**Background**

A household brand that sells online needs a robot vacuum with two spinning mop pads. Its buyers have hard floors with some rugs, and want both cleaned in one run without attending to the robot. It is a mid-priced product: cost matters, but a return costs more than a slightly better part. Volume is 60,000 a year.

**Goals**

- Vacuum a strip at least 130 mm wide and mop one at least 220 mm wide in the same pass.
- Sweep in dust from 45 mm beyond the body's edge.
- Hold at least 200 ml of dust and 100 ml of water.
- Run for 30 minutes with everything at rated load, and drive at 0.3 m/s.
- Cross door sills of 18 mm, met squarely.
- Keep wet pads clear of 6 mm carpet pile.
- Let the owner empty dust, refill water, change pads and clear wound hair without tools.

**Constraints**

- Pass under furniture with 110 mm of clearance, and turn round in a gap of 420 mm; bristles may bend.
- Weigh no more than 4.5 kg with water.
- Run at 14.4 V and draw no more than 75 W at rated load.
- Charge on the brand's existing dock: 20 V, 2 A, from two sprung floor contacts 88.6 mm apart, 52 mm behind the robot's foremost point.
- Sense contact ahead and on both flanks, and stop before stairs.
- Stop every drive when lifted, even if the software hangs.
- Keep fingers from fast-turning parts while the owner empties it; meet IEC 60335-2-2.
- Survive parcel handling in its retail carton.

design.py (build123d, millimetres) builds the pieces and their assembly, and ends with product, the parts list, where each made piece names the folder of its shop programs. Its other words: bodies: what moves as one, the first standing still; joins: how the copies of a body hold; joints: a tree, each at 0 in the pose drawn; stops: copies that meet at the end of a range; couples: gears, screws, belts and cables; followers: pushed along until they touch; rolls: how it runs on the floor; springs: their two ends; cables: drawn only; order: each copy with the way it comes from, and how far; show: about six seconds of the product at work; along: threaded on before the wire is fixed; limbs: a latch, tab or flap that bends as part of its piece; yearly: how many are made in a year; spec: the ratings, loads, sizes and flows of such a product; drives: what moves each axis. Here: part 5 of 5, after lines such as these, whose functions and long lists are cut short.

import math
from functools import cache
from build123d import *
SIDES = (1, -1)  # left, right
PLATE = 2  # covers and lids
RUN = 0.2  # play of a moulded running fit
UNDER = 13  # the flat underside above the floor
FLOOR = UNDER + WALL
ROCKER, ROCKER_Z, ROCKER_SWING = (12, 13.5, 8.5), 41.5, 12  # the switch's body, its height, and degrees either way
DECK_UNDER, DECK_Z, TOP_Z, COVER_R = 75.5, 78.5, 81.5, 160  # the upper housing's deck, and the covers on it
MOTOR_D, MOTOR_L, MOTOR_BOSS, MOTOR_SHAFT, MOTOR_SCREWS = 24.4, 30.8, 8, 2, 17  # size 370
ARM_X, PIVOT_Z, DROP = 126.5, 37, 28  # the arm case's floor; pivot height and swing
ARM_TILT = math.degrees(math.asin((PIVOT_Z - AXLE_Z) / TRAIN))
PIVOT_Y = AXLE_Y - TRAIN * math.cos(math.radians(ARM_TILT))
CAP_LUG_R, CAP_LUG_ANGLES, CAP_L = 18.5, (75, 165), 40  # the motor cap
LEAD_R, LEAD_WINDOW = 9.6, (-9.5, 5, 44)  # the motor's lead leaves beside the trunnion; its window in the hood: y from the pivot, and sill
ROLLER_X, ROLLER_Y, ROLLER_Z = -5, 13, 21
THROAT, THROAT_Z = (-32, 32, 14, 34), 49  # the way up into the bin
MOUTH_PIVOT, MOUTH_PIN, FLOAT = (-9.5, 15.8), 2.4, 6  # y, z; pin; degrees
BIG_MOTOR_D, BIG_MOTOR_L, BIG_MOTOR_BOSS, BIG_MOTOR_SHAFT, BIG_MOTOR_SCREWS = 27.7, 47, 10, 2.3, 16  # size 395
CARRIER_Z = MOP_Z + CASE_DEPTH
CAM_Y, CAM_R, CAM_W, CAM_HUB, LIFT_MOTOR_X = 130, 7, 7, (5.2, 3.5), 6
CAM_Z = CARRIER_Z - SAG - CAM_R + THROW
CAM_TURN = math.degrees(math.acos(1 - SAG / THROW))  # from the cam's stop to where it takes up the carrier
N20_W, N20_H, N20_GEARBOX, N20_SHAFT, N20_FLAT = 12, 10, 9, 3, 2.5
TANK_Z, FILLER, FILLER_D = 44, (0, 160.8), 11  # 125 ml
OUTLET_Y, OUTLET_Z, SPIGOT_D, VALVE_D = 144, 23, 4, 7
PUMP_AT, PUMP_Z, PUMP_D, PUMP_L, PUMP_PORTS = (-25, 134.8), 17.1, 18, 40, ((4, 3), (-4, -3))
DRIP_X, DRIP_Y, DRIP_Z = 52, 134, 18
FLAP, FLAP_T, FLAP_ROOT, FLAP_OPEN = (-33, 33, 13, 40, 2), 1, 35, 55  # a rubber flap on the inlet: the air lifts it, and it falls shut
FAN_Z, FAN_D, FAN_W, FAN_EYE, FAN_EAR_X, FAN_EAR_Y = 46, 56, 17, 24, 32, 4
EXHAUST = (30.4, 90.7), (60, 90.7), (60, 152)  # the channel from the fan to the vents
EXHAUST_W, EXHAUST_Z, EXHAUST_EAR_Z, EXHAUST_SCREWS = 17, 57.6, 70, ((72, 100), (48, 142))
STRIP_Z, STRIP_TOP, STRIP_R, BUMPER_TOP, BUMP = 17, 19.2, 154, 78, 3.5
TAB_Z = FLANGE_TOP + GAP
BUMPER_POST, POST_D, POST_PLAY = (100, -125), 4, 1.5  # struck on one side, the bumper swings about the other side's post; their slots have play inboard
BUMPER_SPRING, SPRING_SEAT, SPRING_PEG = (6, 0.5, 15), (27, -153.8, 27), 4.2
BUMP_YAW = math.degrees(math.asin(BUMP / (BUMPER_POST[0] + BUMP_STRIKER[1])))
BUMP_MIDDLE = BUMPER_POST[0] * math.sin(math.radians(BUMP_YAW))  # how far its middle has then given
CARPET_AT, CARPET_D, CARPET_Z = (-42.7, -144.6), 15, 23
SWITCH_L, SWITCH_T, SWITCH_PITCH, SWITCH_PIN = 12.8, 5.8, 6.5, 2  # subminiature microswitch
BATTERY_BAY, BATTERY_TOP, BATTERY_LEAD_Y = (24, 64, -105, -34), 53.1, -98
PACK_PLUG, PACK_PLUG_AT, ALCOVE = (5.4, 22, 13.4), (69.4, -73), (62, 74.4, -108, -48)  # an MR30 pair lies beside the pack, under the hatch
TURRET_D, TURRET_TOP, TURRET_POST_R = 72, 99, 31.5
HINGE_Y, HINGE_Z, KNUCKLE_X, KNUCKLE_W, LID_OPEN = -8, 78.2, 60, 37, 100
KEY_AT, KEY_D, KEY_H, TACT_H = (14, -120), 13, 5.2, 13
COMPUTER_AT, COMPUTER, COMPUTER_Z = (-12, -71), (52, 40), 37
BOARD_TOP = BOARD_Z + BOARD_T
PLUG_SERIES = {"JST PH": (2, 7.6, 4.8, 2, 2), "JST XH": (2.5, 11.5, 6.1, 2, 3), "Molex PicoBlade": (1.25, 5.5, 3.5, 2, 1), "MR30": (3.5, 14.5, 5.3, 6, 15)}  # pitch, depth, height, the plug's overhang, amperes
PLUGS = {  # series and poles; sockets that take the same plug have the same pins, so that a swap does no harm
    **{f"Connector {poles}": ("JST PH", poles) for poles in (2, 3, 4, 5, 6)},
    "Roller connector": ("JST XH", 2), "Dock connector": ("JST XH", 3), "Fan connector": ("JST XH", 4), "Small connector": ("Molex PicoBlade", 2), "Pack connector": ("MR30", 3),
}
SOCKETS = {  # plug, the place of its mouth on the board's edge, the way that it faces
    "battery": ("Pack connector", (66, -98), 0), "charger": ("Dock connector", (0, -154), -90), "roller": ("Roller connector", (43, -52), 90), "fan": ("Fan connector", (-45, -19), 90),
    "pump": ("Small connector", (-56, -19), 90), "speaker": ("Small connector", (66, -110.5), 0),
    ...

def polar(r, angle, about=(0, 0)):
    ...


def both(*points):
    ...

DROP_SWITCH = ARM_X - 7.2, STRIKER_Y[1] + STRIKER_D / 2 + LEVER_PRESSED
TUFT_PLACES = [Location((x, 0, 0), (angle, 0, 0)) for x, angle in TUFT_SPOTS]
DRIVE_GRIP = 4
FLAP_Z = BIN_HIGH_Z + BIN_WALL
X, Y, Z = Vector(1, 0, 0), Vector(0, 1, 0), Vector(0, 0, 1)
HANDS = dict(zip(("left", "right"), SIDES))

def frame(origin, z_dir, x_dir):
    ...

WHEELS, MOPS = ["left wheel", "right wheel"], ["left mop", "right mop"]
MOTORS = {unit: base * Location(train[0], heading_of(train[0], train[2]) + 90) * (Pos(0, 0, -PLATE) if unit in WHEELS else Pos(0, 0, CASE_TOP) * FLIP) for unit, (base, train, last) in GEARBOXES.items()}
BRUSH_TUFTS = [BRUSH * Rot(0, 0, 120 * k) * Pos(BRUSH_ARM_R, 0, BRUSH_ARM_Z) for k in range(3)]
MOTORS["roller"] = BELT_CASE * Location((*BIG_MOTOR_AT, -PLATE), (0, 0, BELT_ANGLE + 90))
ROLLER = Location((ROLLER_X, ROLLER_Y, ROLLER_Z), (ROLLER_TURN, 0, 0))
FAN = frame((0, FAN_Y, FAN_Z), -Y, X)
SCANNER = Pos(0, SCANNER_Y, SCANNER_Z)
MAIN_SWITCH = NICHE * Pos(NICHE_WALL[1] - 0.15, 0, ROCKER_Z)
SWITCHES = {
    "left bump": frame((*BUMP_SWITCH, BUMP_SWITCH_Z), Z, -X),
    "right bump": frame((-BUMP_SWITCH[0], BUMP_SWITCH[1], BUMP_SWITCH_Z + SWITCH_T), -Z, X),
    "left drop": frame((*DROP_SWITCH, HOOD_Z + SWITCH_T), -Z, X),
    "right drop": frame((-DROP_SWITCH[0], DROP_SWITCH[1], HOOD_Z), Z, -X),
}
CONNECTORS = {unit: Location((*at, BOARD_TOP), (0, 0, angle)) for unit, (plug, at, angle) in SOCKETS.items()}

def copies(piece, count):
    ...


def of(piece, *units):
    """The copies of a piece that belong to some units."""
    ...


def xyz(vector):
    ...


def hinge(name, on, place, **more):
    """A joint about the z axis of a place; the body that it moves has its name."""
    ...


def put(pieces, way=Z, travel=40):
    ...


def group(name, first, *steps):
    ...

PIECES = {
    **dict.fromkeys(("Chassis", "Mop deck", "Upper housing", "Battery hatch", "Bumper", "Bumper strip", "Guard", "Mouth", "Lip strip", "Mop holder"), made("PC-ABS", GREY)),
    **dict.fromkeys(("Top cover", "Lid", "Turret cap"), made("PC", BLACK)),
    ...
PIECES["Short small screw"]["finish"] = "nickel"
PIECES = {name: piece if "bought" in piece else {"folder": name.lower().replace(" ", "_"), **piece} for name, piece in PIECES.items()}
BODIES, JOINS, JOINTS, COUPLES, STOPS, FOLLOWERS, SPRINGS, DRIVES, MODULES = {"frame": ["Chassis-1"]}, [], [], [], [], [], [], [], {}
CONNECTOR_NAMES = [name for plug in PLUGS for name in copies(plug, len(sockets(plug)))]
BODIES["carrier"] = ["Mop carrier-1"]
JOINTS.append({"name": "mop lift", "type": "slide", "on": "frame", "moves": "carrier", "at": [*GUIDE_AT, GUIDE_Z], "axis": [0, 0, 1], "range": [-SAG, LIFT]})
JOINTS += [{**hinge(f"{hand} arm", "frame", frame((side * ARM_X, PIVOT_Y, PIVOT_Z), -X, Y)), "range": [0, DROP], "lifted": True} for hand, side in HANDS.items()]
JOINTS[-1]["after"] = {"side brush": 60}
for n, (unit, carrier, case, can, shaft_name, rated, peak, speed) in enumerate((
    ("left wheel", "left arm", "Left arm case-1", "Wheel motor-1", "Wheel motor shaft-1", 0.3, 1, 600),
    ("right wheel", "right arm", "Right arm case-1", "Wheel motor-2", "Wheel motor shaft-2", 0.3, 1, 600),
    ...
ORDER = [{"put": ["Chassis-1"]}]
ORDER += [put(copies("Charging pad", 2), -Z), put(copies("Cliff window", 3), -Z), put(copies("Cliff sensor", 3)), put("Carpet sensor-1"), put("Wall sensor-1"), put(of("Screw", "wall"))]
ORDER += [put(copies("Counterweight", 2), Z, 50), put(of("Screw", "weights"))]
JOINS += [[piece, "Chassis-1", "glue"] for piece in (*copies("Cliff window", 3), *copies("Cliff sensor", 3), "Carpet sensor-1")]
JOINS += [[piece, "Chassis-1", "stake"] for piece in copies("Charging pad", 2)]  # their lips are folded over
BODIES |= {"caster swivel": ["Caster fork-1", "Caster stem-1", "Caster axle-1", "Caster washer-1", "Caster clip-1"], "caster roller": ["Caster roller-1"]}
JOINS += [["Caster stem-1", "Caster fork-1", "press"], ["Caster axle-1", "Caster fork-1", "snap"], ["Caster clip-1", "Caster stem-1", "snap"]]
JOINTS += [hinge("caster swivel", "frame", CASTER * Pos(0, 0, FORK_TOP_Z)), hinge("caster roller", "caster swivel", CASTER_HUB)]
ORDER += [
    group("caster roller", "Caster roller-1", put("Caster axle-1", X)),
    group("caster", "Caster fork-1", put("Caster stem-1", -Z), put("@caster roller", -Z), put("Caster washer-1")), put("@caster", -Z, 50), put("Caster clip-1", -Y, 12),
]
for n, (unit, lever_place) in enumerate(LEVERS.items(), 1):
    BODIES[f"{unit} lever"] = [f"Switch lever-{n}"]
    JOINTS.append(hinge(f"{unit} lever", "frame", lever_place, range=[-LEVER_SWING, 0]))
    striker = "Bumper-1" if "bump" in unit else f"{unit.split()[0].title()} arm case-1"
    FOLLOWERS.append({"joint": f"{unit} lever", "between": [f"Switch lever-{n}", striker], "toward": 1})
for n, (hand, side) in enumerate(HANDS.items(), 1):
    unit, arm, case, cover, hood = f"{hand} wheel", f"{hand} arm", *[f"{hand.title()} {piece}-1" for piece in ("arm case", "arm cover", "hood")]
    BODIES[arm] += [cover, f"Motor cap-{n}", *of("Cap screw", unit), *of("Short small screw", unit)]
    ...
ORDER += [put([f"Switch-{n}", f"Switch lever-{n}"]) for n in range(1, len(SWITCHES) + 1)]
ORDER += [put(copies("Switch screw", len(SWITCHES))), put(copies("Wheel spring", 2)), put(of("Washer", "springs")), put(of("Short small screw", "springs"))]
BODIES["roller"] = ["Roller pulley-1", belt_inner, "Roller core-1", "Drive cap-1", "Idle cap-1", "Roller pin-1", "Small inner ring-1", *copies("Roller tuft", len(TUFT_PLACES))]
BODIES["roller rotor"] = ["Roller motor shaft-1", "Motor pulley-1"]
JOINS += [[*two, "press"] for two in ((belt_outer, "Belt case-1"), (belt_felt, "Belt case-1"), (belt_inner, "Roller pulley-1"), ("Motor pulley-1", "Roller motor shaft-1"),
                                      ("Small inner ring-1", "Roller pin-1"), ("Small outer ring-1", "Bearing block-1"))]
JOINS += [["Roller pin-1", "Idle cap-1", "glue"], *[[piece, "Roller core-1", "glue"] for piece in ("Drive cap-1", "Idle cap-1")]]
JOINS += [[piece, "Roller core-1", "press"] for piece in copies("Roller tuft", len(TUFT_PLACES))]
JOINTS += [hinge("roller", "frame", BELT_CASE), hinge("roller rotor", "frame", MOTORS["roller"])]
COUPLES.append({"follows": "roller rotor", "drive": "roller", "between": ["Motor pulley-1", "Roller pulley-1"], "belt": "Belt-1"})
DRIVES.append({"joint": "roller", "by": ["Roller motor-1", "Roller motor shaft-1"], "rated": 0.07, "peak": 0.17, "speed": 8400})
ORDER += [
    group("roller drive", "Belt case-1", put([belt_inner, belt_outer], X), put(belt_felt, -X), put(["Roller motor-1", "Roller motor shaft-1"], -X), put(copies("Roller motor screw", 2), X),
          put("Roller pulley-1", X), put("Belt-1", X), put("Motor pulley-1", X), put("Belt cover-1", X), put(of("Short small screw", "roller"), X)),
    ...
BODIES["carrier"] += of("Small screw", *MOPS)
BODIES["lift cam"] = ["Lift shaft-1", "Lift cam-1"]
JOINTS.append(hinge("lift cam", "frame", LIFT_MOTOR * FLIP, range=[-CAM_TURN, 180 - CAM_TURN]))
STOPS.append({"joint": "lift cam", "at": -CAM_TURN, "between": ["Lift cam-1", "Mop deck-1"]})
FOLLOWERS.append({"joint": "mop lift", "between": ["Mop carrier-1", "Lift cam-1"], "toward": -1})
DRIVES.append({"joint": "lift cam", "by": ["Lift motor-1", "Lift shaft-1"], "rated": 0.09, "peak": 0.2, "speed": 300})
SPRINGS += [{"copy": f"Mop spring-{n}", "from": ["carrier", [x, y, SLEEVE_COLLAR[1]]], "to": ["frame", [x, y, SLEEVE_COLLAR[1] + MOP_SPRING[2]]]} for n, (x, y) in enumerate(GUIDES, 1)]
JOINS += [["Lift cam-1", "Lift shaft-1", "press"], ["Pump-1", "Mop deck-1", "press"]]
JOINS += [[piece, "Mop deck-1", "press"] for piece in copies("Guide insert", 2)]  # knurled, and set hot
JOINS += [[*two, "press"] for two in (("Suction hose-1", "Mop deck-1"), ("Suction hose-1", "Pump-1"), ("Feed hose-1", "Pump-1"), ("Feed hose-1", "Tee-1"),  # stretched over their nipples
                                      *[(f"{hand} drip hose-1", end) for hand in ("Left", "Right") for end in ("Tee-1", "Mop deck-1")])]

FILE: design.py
for n, unit in enumerate(MOPS, 1):
    BODIES[unit] += [f"Mop holder-{n}", f"Magnet-{n}", f"Hook tape-{n}", f"Mop pad-{n}", *of("Short small screw", unit)]
    JOINS += [[f"Magnet-{n}", BODIES[unit][0], "glue"], [f"Magnet-{n}", *of("Short small screw", unit), "magnet"], [f"Hook tape-{n}", f"Mop holder-{n}", "glue"]]
    JOINS.append([f"Mop pad-{n}", f"Hook tape-{n}", "glue"])  # hook and loop: the pad peels off for washing
    ORDER.append(group(f"{unit} gears", f"Mop case-{n}", *MODULES[unit]["bearings"], *MODULES[unit]["gears"], put(f"Magnet-{n}", -Z)))
ORDER += [
    group("carrier", "Mop carrier-1", *[step for unit in MOPS for step in (*MODULES[unit]["motor"], put(f"@{unit} gears", -Z), put(of("Small screw", unit)))]),
    group("lift", ["Lift motor-1", "Lift shaft-1"], put("Lift cam-1", -X)),
    put("Mop deck-1", Z, 70), put(of("Screw", "deck")), put(copies("Guide insert", 2)), put("@lift"), put("Motor strap-1"), put(of("Short small screw", "lift")),
    put("@carrier", Z, 70), put(copies("Mop spring", 2)), put(copies("Guide washer", 2)), put(copies("Guide screw", 2), Z, 60), put("Pump-1", Z, 50),
    group("drip line", "Tee-1", put("Left drip hose-1", X, 10), put("Right drip hose-1", -X, 10)), put("@drip line", Z, 50), put("Suction hose-1", Z, 50), put("Feed hose-1"),
]

# Air
BODIES["fan"] = ["Impeller-1"]
JOINTS.append(hinge("fan", "frame", FAN))
DRIVES.append({"joint": "fan", "by": ["Fan-1", "Impeller-1"], "rated": 0.005, "peak": 0.012, "speed": 216000})
JOINS += [[*two, "glue"] for two in (("Throat gasket-1", "Chassis-1"), ("Filter gasket-1", "Fan duct-1"), ("Fan gasket-1", "Fan duct-1"), ("Filter seal-1", "Filter-1"), ("Lid seal-1", "Bin lid-1"), ("Inlet flap-1", "Bin-1"))]
LIMBS = [{"name": "inlet flap", "of": "Inlet flap-1", "box": [[FLAP[0] - 1, FLAP[2] - 1, FLAP_Z - 1], [FLAP[1] + 1, FLAP_ROOT, FLAP_Z + 2]], "at": [0, FLAP_ROOT, FLAP_Z + FLAP_T / 2], "axis": [-1, 0, 0], "range": [0, FLAP_OPEN]}]
JOINS += [["Bin lid-1", "Bin-1", "snap"], ["Bin-1", "Upper housing-1", "snap"]]
ORDER += [
    group("suction", "Fan duct-1", put("Filter gasket-1", -Y), put("Fan gasket-1", Y), put(["Fan-1", "Impeller-1"], Y), put(of("Short small screw", "fan"), Y)),
    put("@suction", Z, 70), put(of("Screw", "duct")), put("Throat gasket-1"),
]

# Board, upper housing and lid
BODIES |= {"scanner": ["Scanner head-1"], "lid": ["Lid-1"], "main switch": ["Rocker-1"]}
JOINTS.append(hinge("main switch", "frame", MAIN_SWITCH, range=[-2 * ROCKER_SWING, 0], holds_by=["Main switch-1", "Rocker-1"]))
JOINTS += [hinge("scanner", "frame", SCANNER), hinge("lid", "frame", frame((0, HINGE_Y, HINGE_Z), X, Y), range=[0, LID_OPEN], holds_by="hand")]
STOPS += [{"joint": "lid", "at": 0, "between": ["Lid-1", "Upper housing-1"]}, {"joint": "lid", "at": LID_OPEN, "between": ["Lid-1", "Top cover-1"]}]
DRIVES.append({"joint": "scanner", "by": ["Scanner base-1", "Scanner head-1"], "rated": 0.005, "peak": 0.02, "speed": 1800})
JOINS += [[piece, "Main board-1", "solder"] for piece in (*CONNECTOR_NAMES, *copies("Key switch", 2))]
JOINS += [["Top cover-1", "Upper housing-1", "glue"], ["Speaker-1", "Upper housing-1", "glue"]]  # with double-sided tape
for n, (name, (x, y)) in enumerate(zip(("start key", "home key"), both(KEY_AT)), 1):
    BODIES[name] = [f"Key-{n}", f"Key plunger-{n}"]
    JOINS.append([f"Key-{n}", f"Key plunger-{n}", "press"])
    JOINTS.append({"name": name, "type": "slide", "on": "frame", "moves": name, "at": [x, y, BOARD_TOP], "axis": [0, 0, -1], "range": [0, 0.25], "holds_by": [f"Key switch-{n}", f"Key plunger-{n}"]})
ORDER += [
    group("board", "Main board-1", put(CONNECTOR_NAMES), *[put([f"Key switch-{n}", f"Key plunger-{n}"]) for n in (1, 2)]),
    put("Navigation computer-1"), put(of("Screw", "computer")), put("@board"), put(of("Washer", "board")), put(of("Short small screw", "board")), put(copies("Key", 2)), put(["Main switch-1", "Rocker-1"]),
    group("lid", "Lid-1", put("Lid pin-1", X), put("Lid pin-2", -X)),
    group("filter", "Filter-1", put("Filter seal-1", Y)), group("bin lid", "Bin lid-1", put("Lid seal-1", -Z)), group("bin", "Bin-1", put("Inlet flap-1"), put("@filter", Z, 50), put("@bin lid")),
    group("housing", "Upper housing-1", put("@bin", Z, 60), put("@lid"), put("Top cover-1"), put("Turret cap-1"), put(of("Small screw", "turret"), -Z),
          put(["Scanner base-1", "Scanner head-1"], -Z), put("Exhaust duct-1", -Z), put(of("Short small screw", "scanner", "exhaust"), -Z), put("Speaker-1", -Z)),
]

# Bumper
BODIES["bumper"] = ["Bumper-1", "Bumper strip-1", "Visor-1", *of("Small screw", "bumper")]
JOINS.append(["Visor-1", "Bumper-1", "glue"])
JOINTS.append({"name": "bumper", "type": "turn-slide", "on": "frame", "moves": "bumper", "at": [0, BUMPER_POST[1], TAB_Z], "axis": [0, 1, 0], "about": [0, 0, 1],
               "range": {"slide": [0, BUMP], "turn": [-BUMP_YAW, BUMP_YAW]}, "after": {"bumper.slide": BUMP_MIDDLE}})
STOPS += [{"joint": "bumper.slide", "at": end, "between": [piece, "Chassis-1"]} for end, piece in ((0, "Bumper strip-1"), (BUMP, "Bumper-1"))]
SPRINGS += [{"copy": f"Bumper spring-{n}", "from": ["frame", [x, y, z]], "to": ["bumper", [x, y - BUMPER_SPRING[2], z]]} for n, (x, y, z) in enumerate(both(SPRING_SEAT), 1)]
JOINS += [["Tank lid-1", "Tank-1", "weld"], ["Tank plug-1", "Tank lid-1", "snap"], ["Tank valve-1", "Tank-1", "press"], ["Tank lid-1", "Mop deck-1", "snap"], ["Guard-1", "Chassis-1", "snap"]]
JOINS += [["Battery hatch-1", "Chassis-1", "snap"], ["Battery pad-1", "Battery-1", "glue"]]
ORDER += [
    put("@housing", Z, 80), put(of("Screw", "housing"), -Z, 70), put(of("Small screw", "hangers"), -Z, 60),
    put(copies("Bumper spring", 2), -Y, 20), group("bumper", "Bumper-1", put("Visor-1", -Y)), put("@bumper", -Y, 190), put("Bumper strip-1", -Z), put(of("Small screw", "bumper"), -Z),
]

# What the user fits: roller and guard, side brush, tank and mops
BODIES["mouth"] = ["Mouth-1", "Scraper-1", "Lip strip-1", *of("Short small screw", "lip")]
BODIES["side brush"] += ["Brush hub-1", "Magnet-3", *copies("Brush tuft", 3), *of("Short small screw", "side brush")]
JOINTS.append(hinge("mouth", "frame", frame((ROLLER_X, *MOUTH_PIVOT), X, Y), range=[0, FLOAT]))
STOPS += [{"joint": "mouth", "at": 0, "between": ["Mouth-1", "Guard-1"]}, {"joint": "mouth", "at": FLOAT, "between": ["Mouth-1", "Chassis-1"]}]
JOINS += [["Magnet-3", BODIES["side brush"][0], "glue"], ["Magnet-3", *of("Short small screw", "side brush"), "magnet"], *[[piece, "Brush hub-1", "glue"] for piece in copies("Brush tuft", 3)]]
ORDER += [
    group("idle end", "Bearing block-1", put(["Small inner ring-1", "Small outer ring-1"], X)),
    group("roller", "Roller core-1", *[put([f"Roller tuft-{n + 1}", f"Roller tuft-{n + 2}"], (ROLLER * TUFT_PLACES[n]).z_axis.direction, 6) for n in range(0, len(TUFT_PLACES), 2)],
          put("Drive cap-1", X), put("Idle cap-1", -X), put("Roller pin-1", -X), put("@idle end", -X)),
    {"put": ["@roller"], "path": [[-DRIVE_GRIP - RUN, 0, 0], [0, 0, -50]]},
    group("mouth", "Mouth-1", put("Scraper-1", -Z), put("Lip strip-1", -Z), put(of("Short small screw", "lip"), -Z)),
    group("guard", "Guard-1", put("@mouth")), put("@guard", -Z),
    group("battery", "Battery-1", put("Battery pad-1")), put("@battery", -Z, 50), put("Battery plug-1", -Z), put("Battery hatch-1", -Z), put(of("Short small screw", "hatch"), -Z),
    group("brush", "Brush hub-1", put(of("Short small screw", "side brush")), *[put(f"Brush tuft-{n}", place.x_axis.direction, 10) for n, place in enumerate(BRUSH_TUFTS, 1)]),
    put("@brush", -Z),
    group("tank", "Tank-1", put("Tank valve-1", -Y, 10), put("Tank lid-1"), put("Tank plug-1")), put("@tank", Y, 100),
    *[step for n, unit in enumerate(MOPS, 1) for step in (group(f"{unit} disc", f"Mop holder-{n}", put(of("Short small screw", unit)), put(f"Hook tape-{n}", -Z), put(f"Mop pad-{n}", -Z)), put(f"@{unit} disc", -Z))],
]

# Cables
RIBBON = [(1.3, 0.8, "yellow"), (0.43, 0.8, "white"), (-0.43, 0.8, "black"), (-1.3, 0.8, "red")]  # cores, from the last pin to pin 1: place beside the middle, diameter, colour
TWIN = [(0.8, 1.2, "black"), (-0.8, 1.2, "red")]
TRIPLE = [(1.2, 1.1, "red"), (0, 1.1, "white"), (-1.2, 1.1, "black")]
PACK_CORES = [(3.5, 2, "black"), (0, 1.2, "white"), (-3.5, 2, "red")]  # 0.75 mm2, from pin 1 on; the white core is the thermistor's
TWIN_AND_SIGNALS = [(1.3, 1.6, "white"), (-0.2, 1.2, "black"), (-1.5, 1.2, "red")]  # the white core is a sleeve round the signal wires
COMMON, NORMALLY_OPEN, NORMALLY_CLOSED = -1, 0, 1  # a microswitch's terminals, from its lever's hinge on


def cable(path, d, colour, rides):
    """Runs through corners that are rounded to three diameters and more."""
    ways = [(end - begin).normalized() for begin, end in zip(path, path[1:])]
    through = [(path[0], ways[0])]
    for corner, before, after in zip(path[1:], ways, ways[1:]):
        run = 3.2 * d * math.tan(math.radians(before.get_angle(after)) / 2)
        through += [(corner - before * run, before), (corner + after * run, after)] if run > d else [(corner, (before + after).normalized())]
    points = [["frame", xyz(at), xyz(way)] for at, way in through] + [[rides, xyz(path[-1]), xyz(ways[-1])]]
    return {"d": d, "finish": f"{colour} rubber", "through": points}


def lead(unit, cores, out, *corners, tags=(), rides="frame"):
    """Cores that run side by side from their plug on the board: straight out, through corners, and on to a tag each if there are any."""
    pitch, depth, high, overhang, amperes = PLUG_SERIES[PLUGS[SOCKETS[unit][0]][0]]
    start = CONNECTORS[unit] * Pos(overhang, 0, high / 2)
    path = [start.position, (start * Pos(out, 0)).position, *map(Vector, corners)]
    path += [sum(map(Vector, tags), Vector()) / len(tags)] if tags else []
    ways = [(end - begin).normalized() for begin, end in zip(path, path[1:])]
    across = start.y_axis.direction
    offsets = [across]
    for before, after in zip(ways, ways[1:]):
        mitre = (before + after).normalized()
        offsets.append(across - before * across.dot(mitre) / before.dot(mitre))
        across -= mitre * 2 * across.dot(mitre)
    ends = sorted(map(Vector, tags), key=across.dot, reverse=True) or [path[-1] + across * beside for beside, d, colour in cores]
    return [cable([at + offset * beside for at, offset in zip(path, offsets)] + [end], d, colour, rides) for (beside, d, colour), end in zip(cores, ends)]


def motor_tags(unit, d=MOTOR_D, length=MOTOR_L):
    return [(MOTORS[unit] * Pos(side * d / 3, 0, -length - 2.2)).position for side in SIDES]


def switch_tags(unit, z, places):
    return [(SWITCHES[unit] * Pos(5.08 * k, -4, z)).position for k in places]


def mirror_x(side, *corners):
    return [(side * x, y, z) for x, y, z in corners]


def drop_lead(unit, side):
    """The cores cross over the switch, each at its own height: pin 3 to normally open, pin 2 to normally closed, pin 1 to common."""
    tags = switch_tags(unit, SWITCH_T / 2 - side * 0.6, (NORMALLY_OPEN, NORMALLY_CLOSED, COMMON))
    return [lead(unit, [core], 6, *mirror_x(side, (77, -59, 70), (108, -54, z), (DROP_SWITCH[0], -44, z)), (tag.X, tag.Y, z), tags=[tag])[0] for core, tag, z in zip(TRIPLE, tags, (70.5, 72, 73.5))]


# Rails. CELLS: 14.4 V from the pack, 5.2 A in work and 10.2 A with every motor at its limit, through 15 A plugs and a 12 A fuse.
# VBAT: behind a power transistor, which conducts only with the main switch on; the start key wakes it, and the controller holds it or lets it go before the pack is flat.
# VMOT: behind a second one, which conducts only while both drop switches rest and the controller keeps its watchdog fed. So main switch, drop switches and watchdog each cut all drives.
# The drop switches cut after about half a second, since an arm swings right out for a moment as its wheel climbs a threshold.
# DOCK: 20 V 2 A from the floor pads. It feeds the charger (1.5 A, 16.8 V, 0 to 45 C by the pack's thermistor), which needs no controller, and the converter, so that a flat robot wakes on its dock.
# +5V: step-down converter from VBAT or DOCK, 1.5 A. +3V3: regulator, 0.6 A.
# +5VM: from +5V, behind a third transistor, which conducts only while that of VMOT does. So the same cut stops pump and scanner, and the scanner restarts after each lift.
# On VMOT: wheels (2 x 1.2 A peak; bridges, with their encoders on +3V3), mops (2 x 1.2 A; bridges), lift (0.17 A; bridge, encoder), roller (2 A; bridge),
# side brush (0.5 A; bridge) and fan (2 A, through a 3 A fuse; its own driver, PWM and tachometer). The controller stops a motor that stays at its limit.
# On +5V: navigation computer (serial), speaker (amplifier). On +5VM: scanner (serial), pump (low-side switch). On +3V3: cliff, carpet and wall sensors (analogue inputs), bump and drop switches and keys (inputs).
# Each of these has the cable of its name below. Those of scanner and speaker have a loop, so that they are plugged in before the upper housing comes down.
PLUG_X, PLUG_Z, PLUG_ENDS = PACK_PLUG_AT[0], UNDER + PLATE + PACK_PLUG[2] / 2, [PACK_PLUG_AT[1] - way * PACK_PLUG[1] / 2 for way in SIDES]
WHEEL_LEAD = polar(LEAD_R, sum(CAP_LUG_ANGLES) / 2 - ARM_TILT, (PIVOT_Y, PIVOT_Z))
HALL_X = ARM_X - PLATE - MOTOR_L - 2.7
MOTOR_TAIL_Z = CARRIER_Z + PLATE + MOTOR_L + 2.2
CABLES = [
    *lead("battery", PACK_CORES, 8, (80, BATTERY_LEAD_Y, 51), (PLUG_X, BATTERY_LEAD_Y, 40), (PLUG_X, BATTERY_LEAD_Y, PLUG_Z), (PLUG_X, PLUG_ENDS[0], PLUG_Z)),
    *[cable([Vector(x, y, PLUG_Z + dz) for x, y in ((PLUG_X, PLUG_ENDS[1]), (PLUG_X, PLUG_ENDS[1] + 7), (pack_x, PLUG_ENDS[1] + 7))], d, colour, "frame") for (dz, d, colour), pack_x in zip(PACK_CORES, (62.3, 62, 60.1))],
    *[core for side, colour in zip(SIDES, ("red", "black")) for core in lead("charger", [(2.5 * side, 1.3, colour)], 6, *mirror_x(side, (3, -162, 49), (57, -138, 41), (57, -122.8, 41)), tags=mirror_x(side, (57, -122.8, 15)))],
    *lead("left wheel", TWIN_AND_SIGNALS, 8.5, (72, -42, 61), (72, *WHEEL_LEAD), (HALL_X, *WHEEL_LEAD), rides="left arm"),
    *lead("right wheel", TWIN_AND_SIGNALS, 8.5, (-74.5, *WHEEL_LEAD), (-HALL_X, *WHEEL_LEAD), rides="right arm"),
    *lead("roller", TWIN, 6, (34, -36, 61), (34, -17, 60), tags=motor_tags("roller", BIG_MOTOR_D, BIG_MOTOR_L)),
    *lead("side brush", TWIN, 8, (-80, -112, 69.5), tags=motor_tags("side brush")),
    *lead("left mop", TWIN, 8, (110, -84, 67), (138, -73, 68), (139.5, -50, 64.5), (139.5, 34, 64.5), (121, 53, MOTOR_TAIL_Z), tags=motor_tags("left mop"), rides="carrier"),
    *lead("right mop", TWIN, 10, (-86, -40, 66), (-96, -20, 66), (-96, 25, 66), (-112, 50, MOTOR_TAIL_Z), tags=motor_tags("right mop"), rides="carrier"),
    *lead("lift", TWIN_AND_SIGNALS, 8, (104, -108, 60), (134, -80, 65), (144, -62, 67.5), (143.5, 28, 67.5), (140, 45, 67.5), (119, 77, 54), (100, 96, 52), (58, 107, 52), (29, 108, 60), (29, 130, 60), (32.5, 130, 46),
          tags=[(32.5, CAM_Y + y, CAM_Z + N20_H / 2) for y in (-2, 0, 2)]),
    *lead("fan", TWIN_AND_SIGNALS, 10, (-95, -6, 57), (-95, 28, 55), (-92, 42, 48), (-77, 56, 47), (-77, 78, 47), (-52, 96, 71), (-25, 107, 71), (0, 107, 71), tags=[(0, 107 + y, FAN_Z + 16) for y in (-2, 0, 2)]),
    *lead("pump", TWIN, 5, (-99, -11, 52), (-99, 30, 51), (-96, 46, 45), (-83, 58, 45), (-83, 80, 46), (-64, 104, 58), (-32.5, 108, 59), (-32.5, 124.5, 59), (-32.5, 124.5, 34), tags=[(*polar(PUMP_D / 2, angle, PUMP_AT), 34) for angle in (190, 210)]),
    *lead("scanner", RIBBON, 5.6, (-30, -21, 59), (-30, -21, 41), (26, -21, 41), (26, -24, 60.5), (2, -24, 60.5), (2, -39, 60.5)),
    *lead("computer", RIBBON, 7, (COMPUTER_AT[0] - 17, COMPUTER_AT[1] + 11, COMPUTER_Z + 6)),
    *lead("speaker", TWIN, 17, (85, -110.5, 41), (120, -84, 41), (120, -84, 55), (94, -98, 55), (94, -104, DECK_UNDER - 5)),
    *lead("main switch", TWIN, 5, (77, -83, 52), (128, -78, 46), (144, -71, 46), (151, -45, 46), (151, 8, 46), (149, 22, 53), (149, 34.4, 53), tags=[(MAIN_SWITCH * Pos(-ROCKER[0] - 3.5, y)).position for y in (-2.5, 2.5)]),
    *[core for hand, side in HANDS.items() for core in drop_lead(f"{hand} drop", side)],
    *[core for hand, side in HANDS.items() for core in lead(f"{hand} bump", TWIN, 6, *mirror_x(side, (82.5, -140, 47)), tags=switch_tags(f"{hand} bump", SWITCH_T / 2 + side * 0.6, (COMMON, NORMALLY_OPEN)))],
    *lead("front cliff", RIBBON, 6.6, (11, -162.5, 45), (5, -153.2, 37), (5, -153.2, 28.2)),
    *lead("left cliff", RIBBON, 6.6, (56, -151, 41), (115, -105, 41), (146, -73, 41), (146.5, -51, 41), (146.5, -51, 28.2)),
    *lead("right cliff", RIBBON, 10, (-100, -121, 42), (-125, -98, 42), (-146, -73, 41), (-146.5, -51, 41), (-146.5, -51, 28.2)),
    *lead("carpet", RIBBON, 6.6, (-14, -162.5, 47), (*CARPET_AT, 43), (*CARPET_AT, 32)),
    *lead("wall", RIBBON, 6.6, (-56, -151, 45), (-100, -124, 45), (-127, -99, 45), (-147, -73, 45), (-159.5, -44, 38), (-159.5, -32, 38)),
]

product = {
    "name": "Robot vacuum with two spinning mop pads",
    "yearly": 60000,
    "pieces": PIECES,
    "bodies": BODIES,
    "joins": JOINS,
    "joints": JOINTS,
    "limbs": LIMBS,
    "stops": STOPS,
    "couples": COUPLES,
    "followers": FOLLOWERS,
    "springs": SPRINGS,
    "drives": DRIVES,
    "rolls": {"along": [0, -1, 0], "wheels": [["left wheel", "Tyre-1"], ["right wheel", "Tyre-2"], ["caster roller", "Caster roller-1"]]},
    "cables": CABLES,
    "order": ORDER,
    "show": [
        {"move": {"start key": 0.25, "inlet flap": FLAP_OPEN}, "seconds": 0.2},
        {"move": {"start key": 0, "roll": 220, "side brush": 720, "roller": 1440, "left mop": 540, "right mop": -540, "scanner": 900, "fan": -3600}, "seconds": 2.4, "steady": True},
        {"move": {"bumper.slide": BUMP_MIDDLE, "bumper.turn": BUMP_YAW}, "seconds": 0.2},
        {"move": {"bumper.slide": 0, "bumper.turn": 0, "roll": 160, "caster swivel": 180, "lift cam": 180 - CAM_TURN, "scanner": 1260}, "seconds": 1},
        {"move": {"roll": 320, "caster swivel": 360, "side brush": 1260, "roller": 2520, "scanner": 1800, "fan": -6300}, "seconds": 1.6, "steady": True},
        {"move": {"lift cam": 0, "inlet flap": 0, "lid": LID_OPEN}, "seconds": 1},
    ],
    "spec": {
        "grams": 3750,
        "size": [None, None, TURRET_TOP],
        "volts": 14.4,
        "watts": 75,
        "flows": [
            {"of": "air", "in": [0, THROAT[2] + 10, THROAT_Z - 2], "out": [EXHAUST[2][0], EXHAUST[2][1] - 4, EXHAUST_Z + 8], "open": {"inlet flap": FLAP_OPEN}},
            {"of": "water", "in": [0, FILLER[1], OUTLET_Z + 10], "out": [DRIP_X, DRIP_Y, FLOOR]},
        ],
    },
}
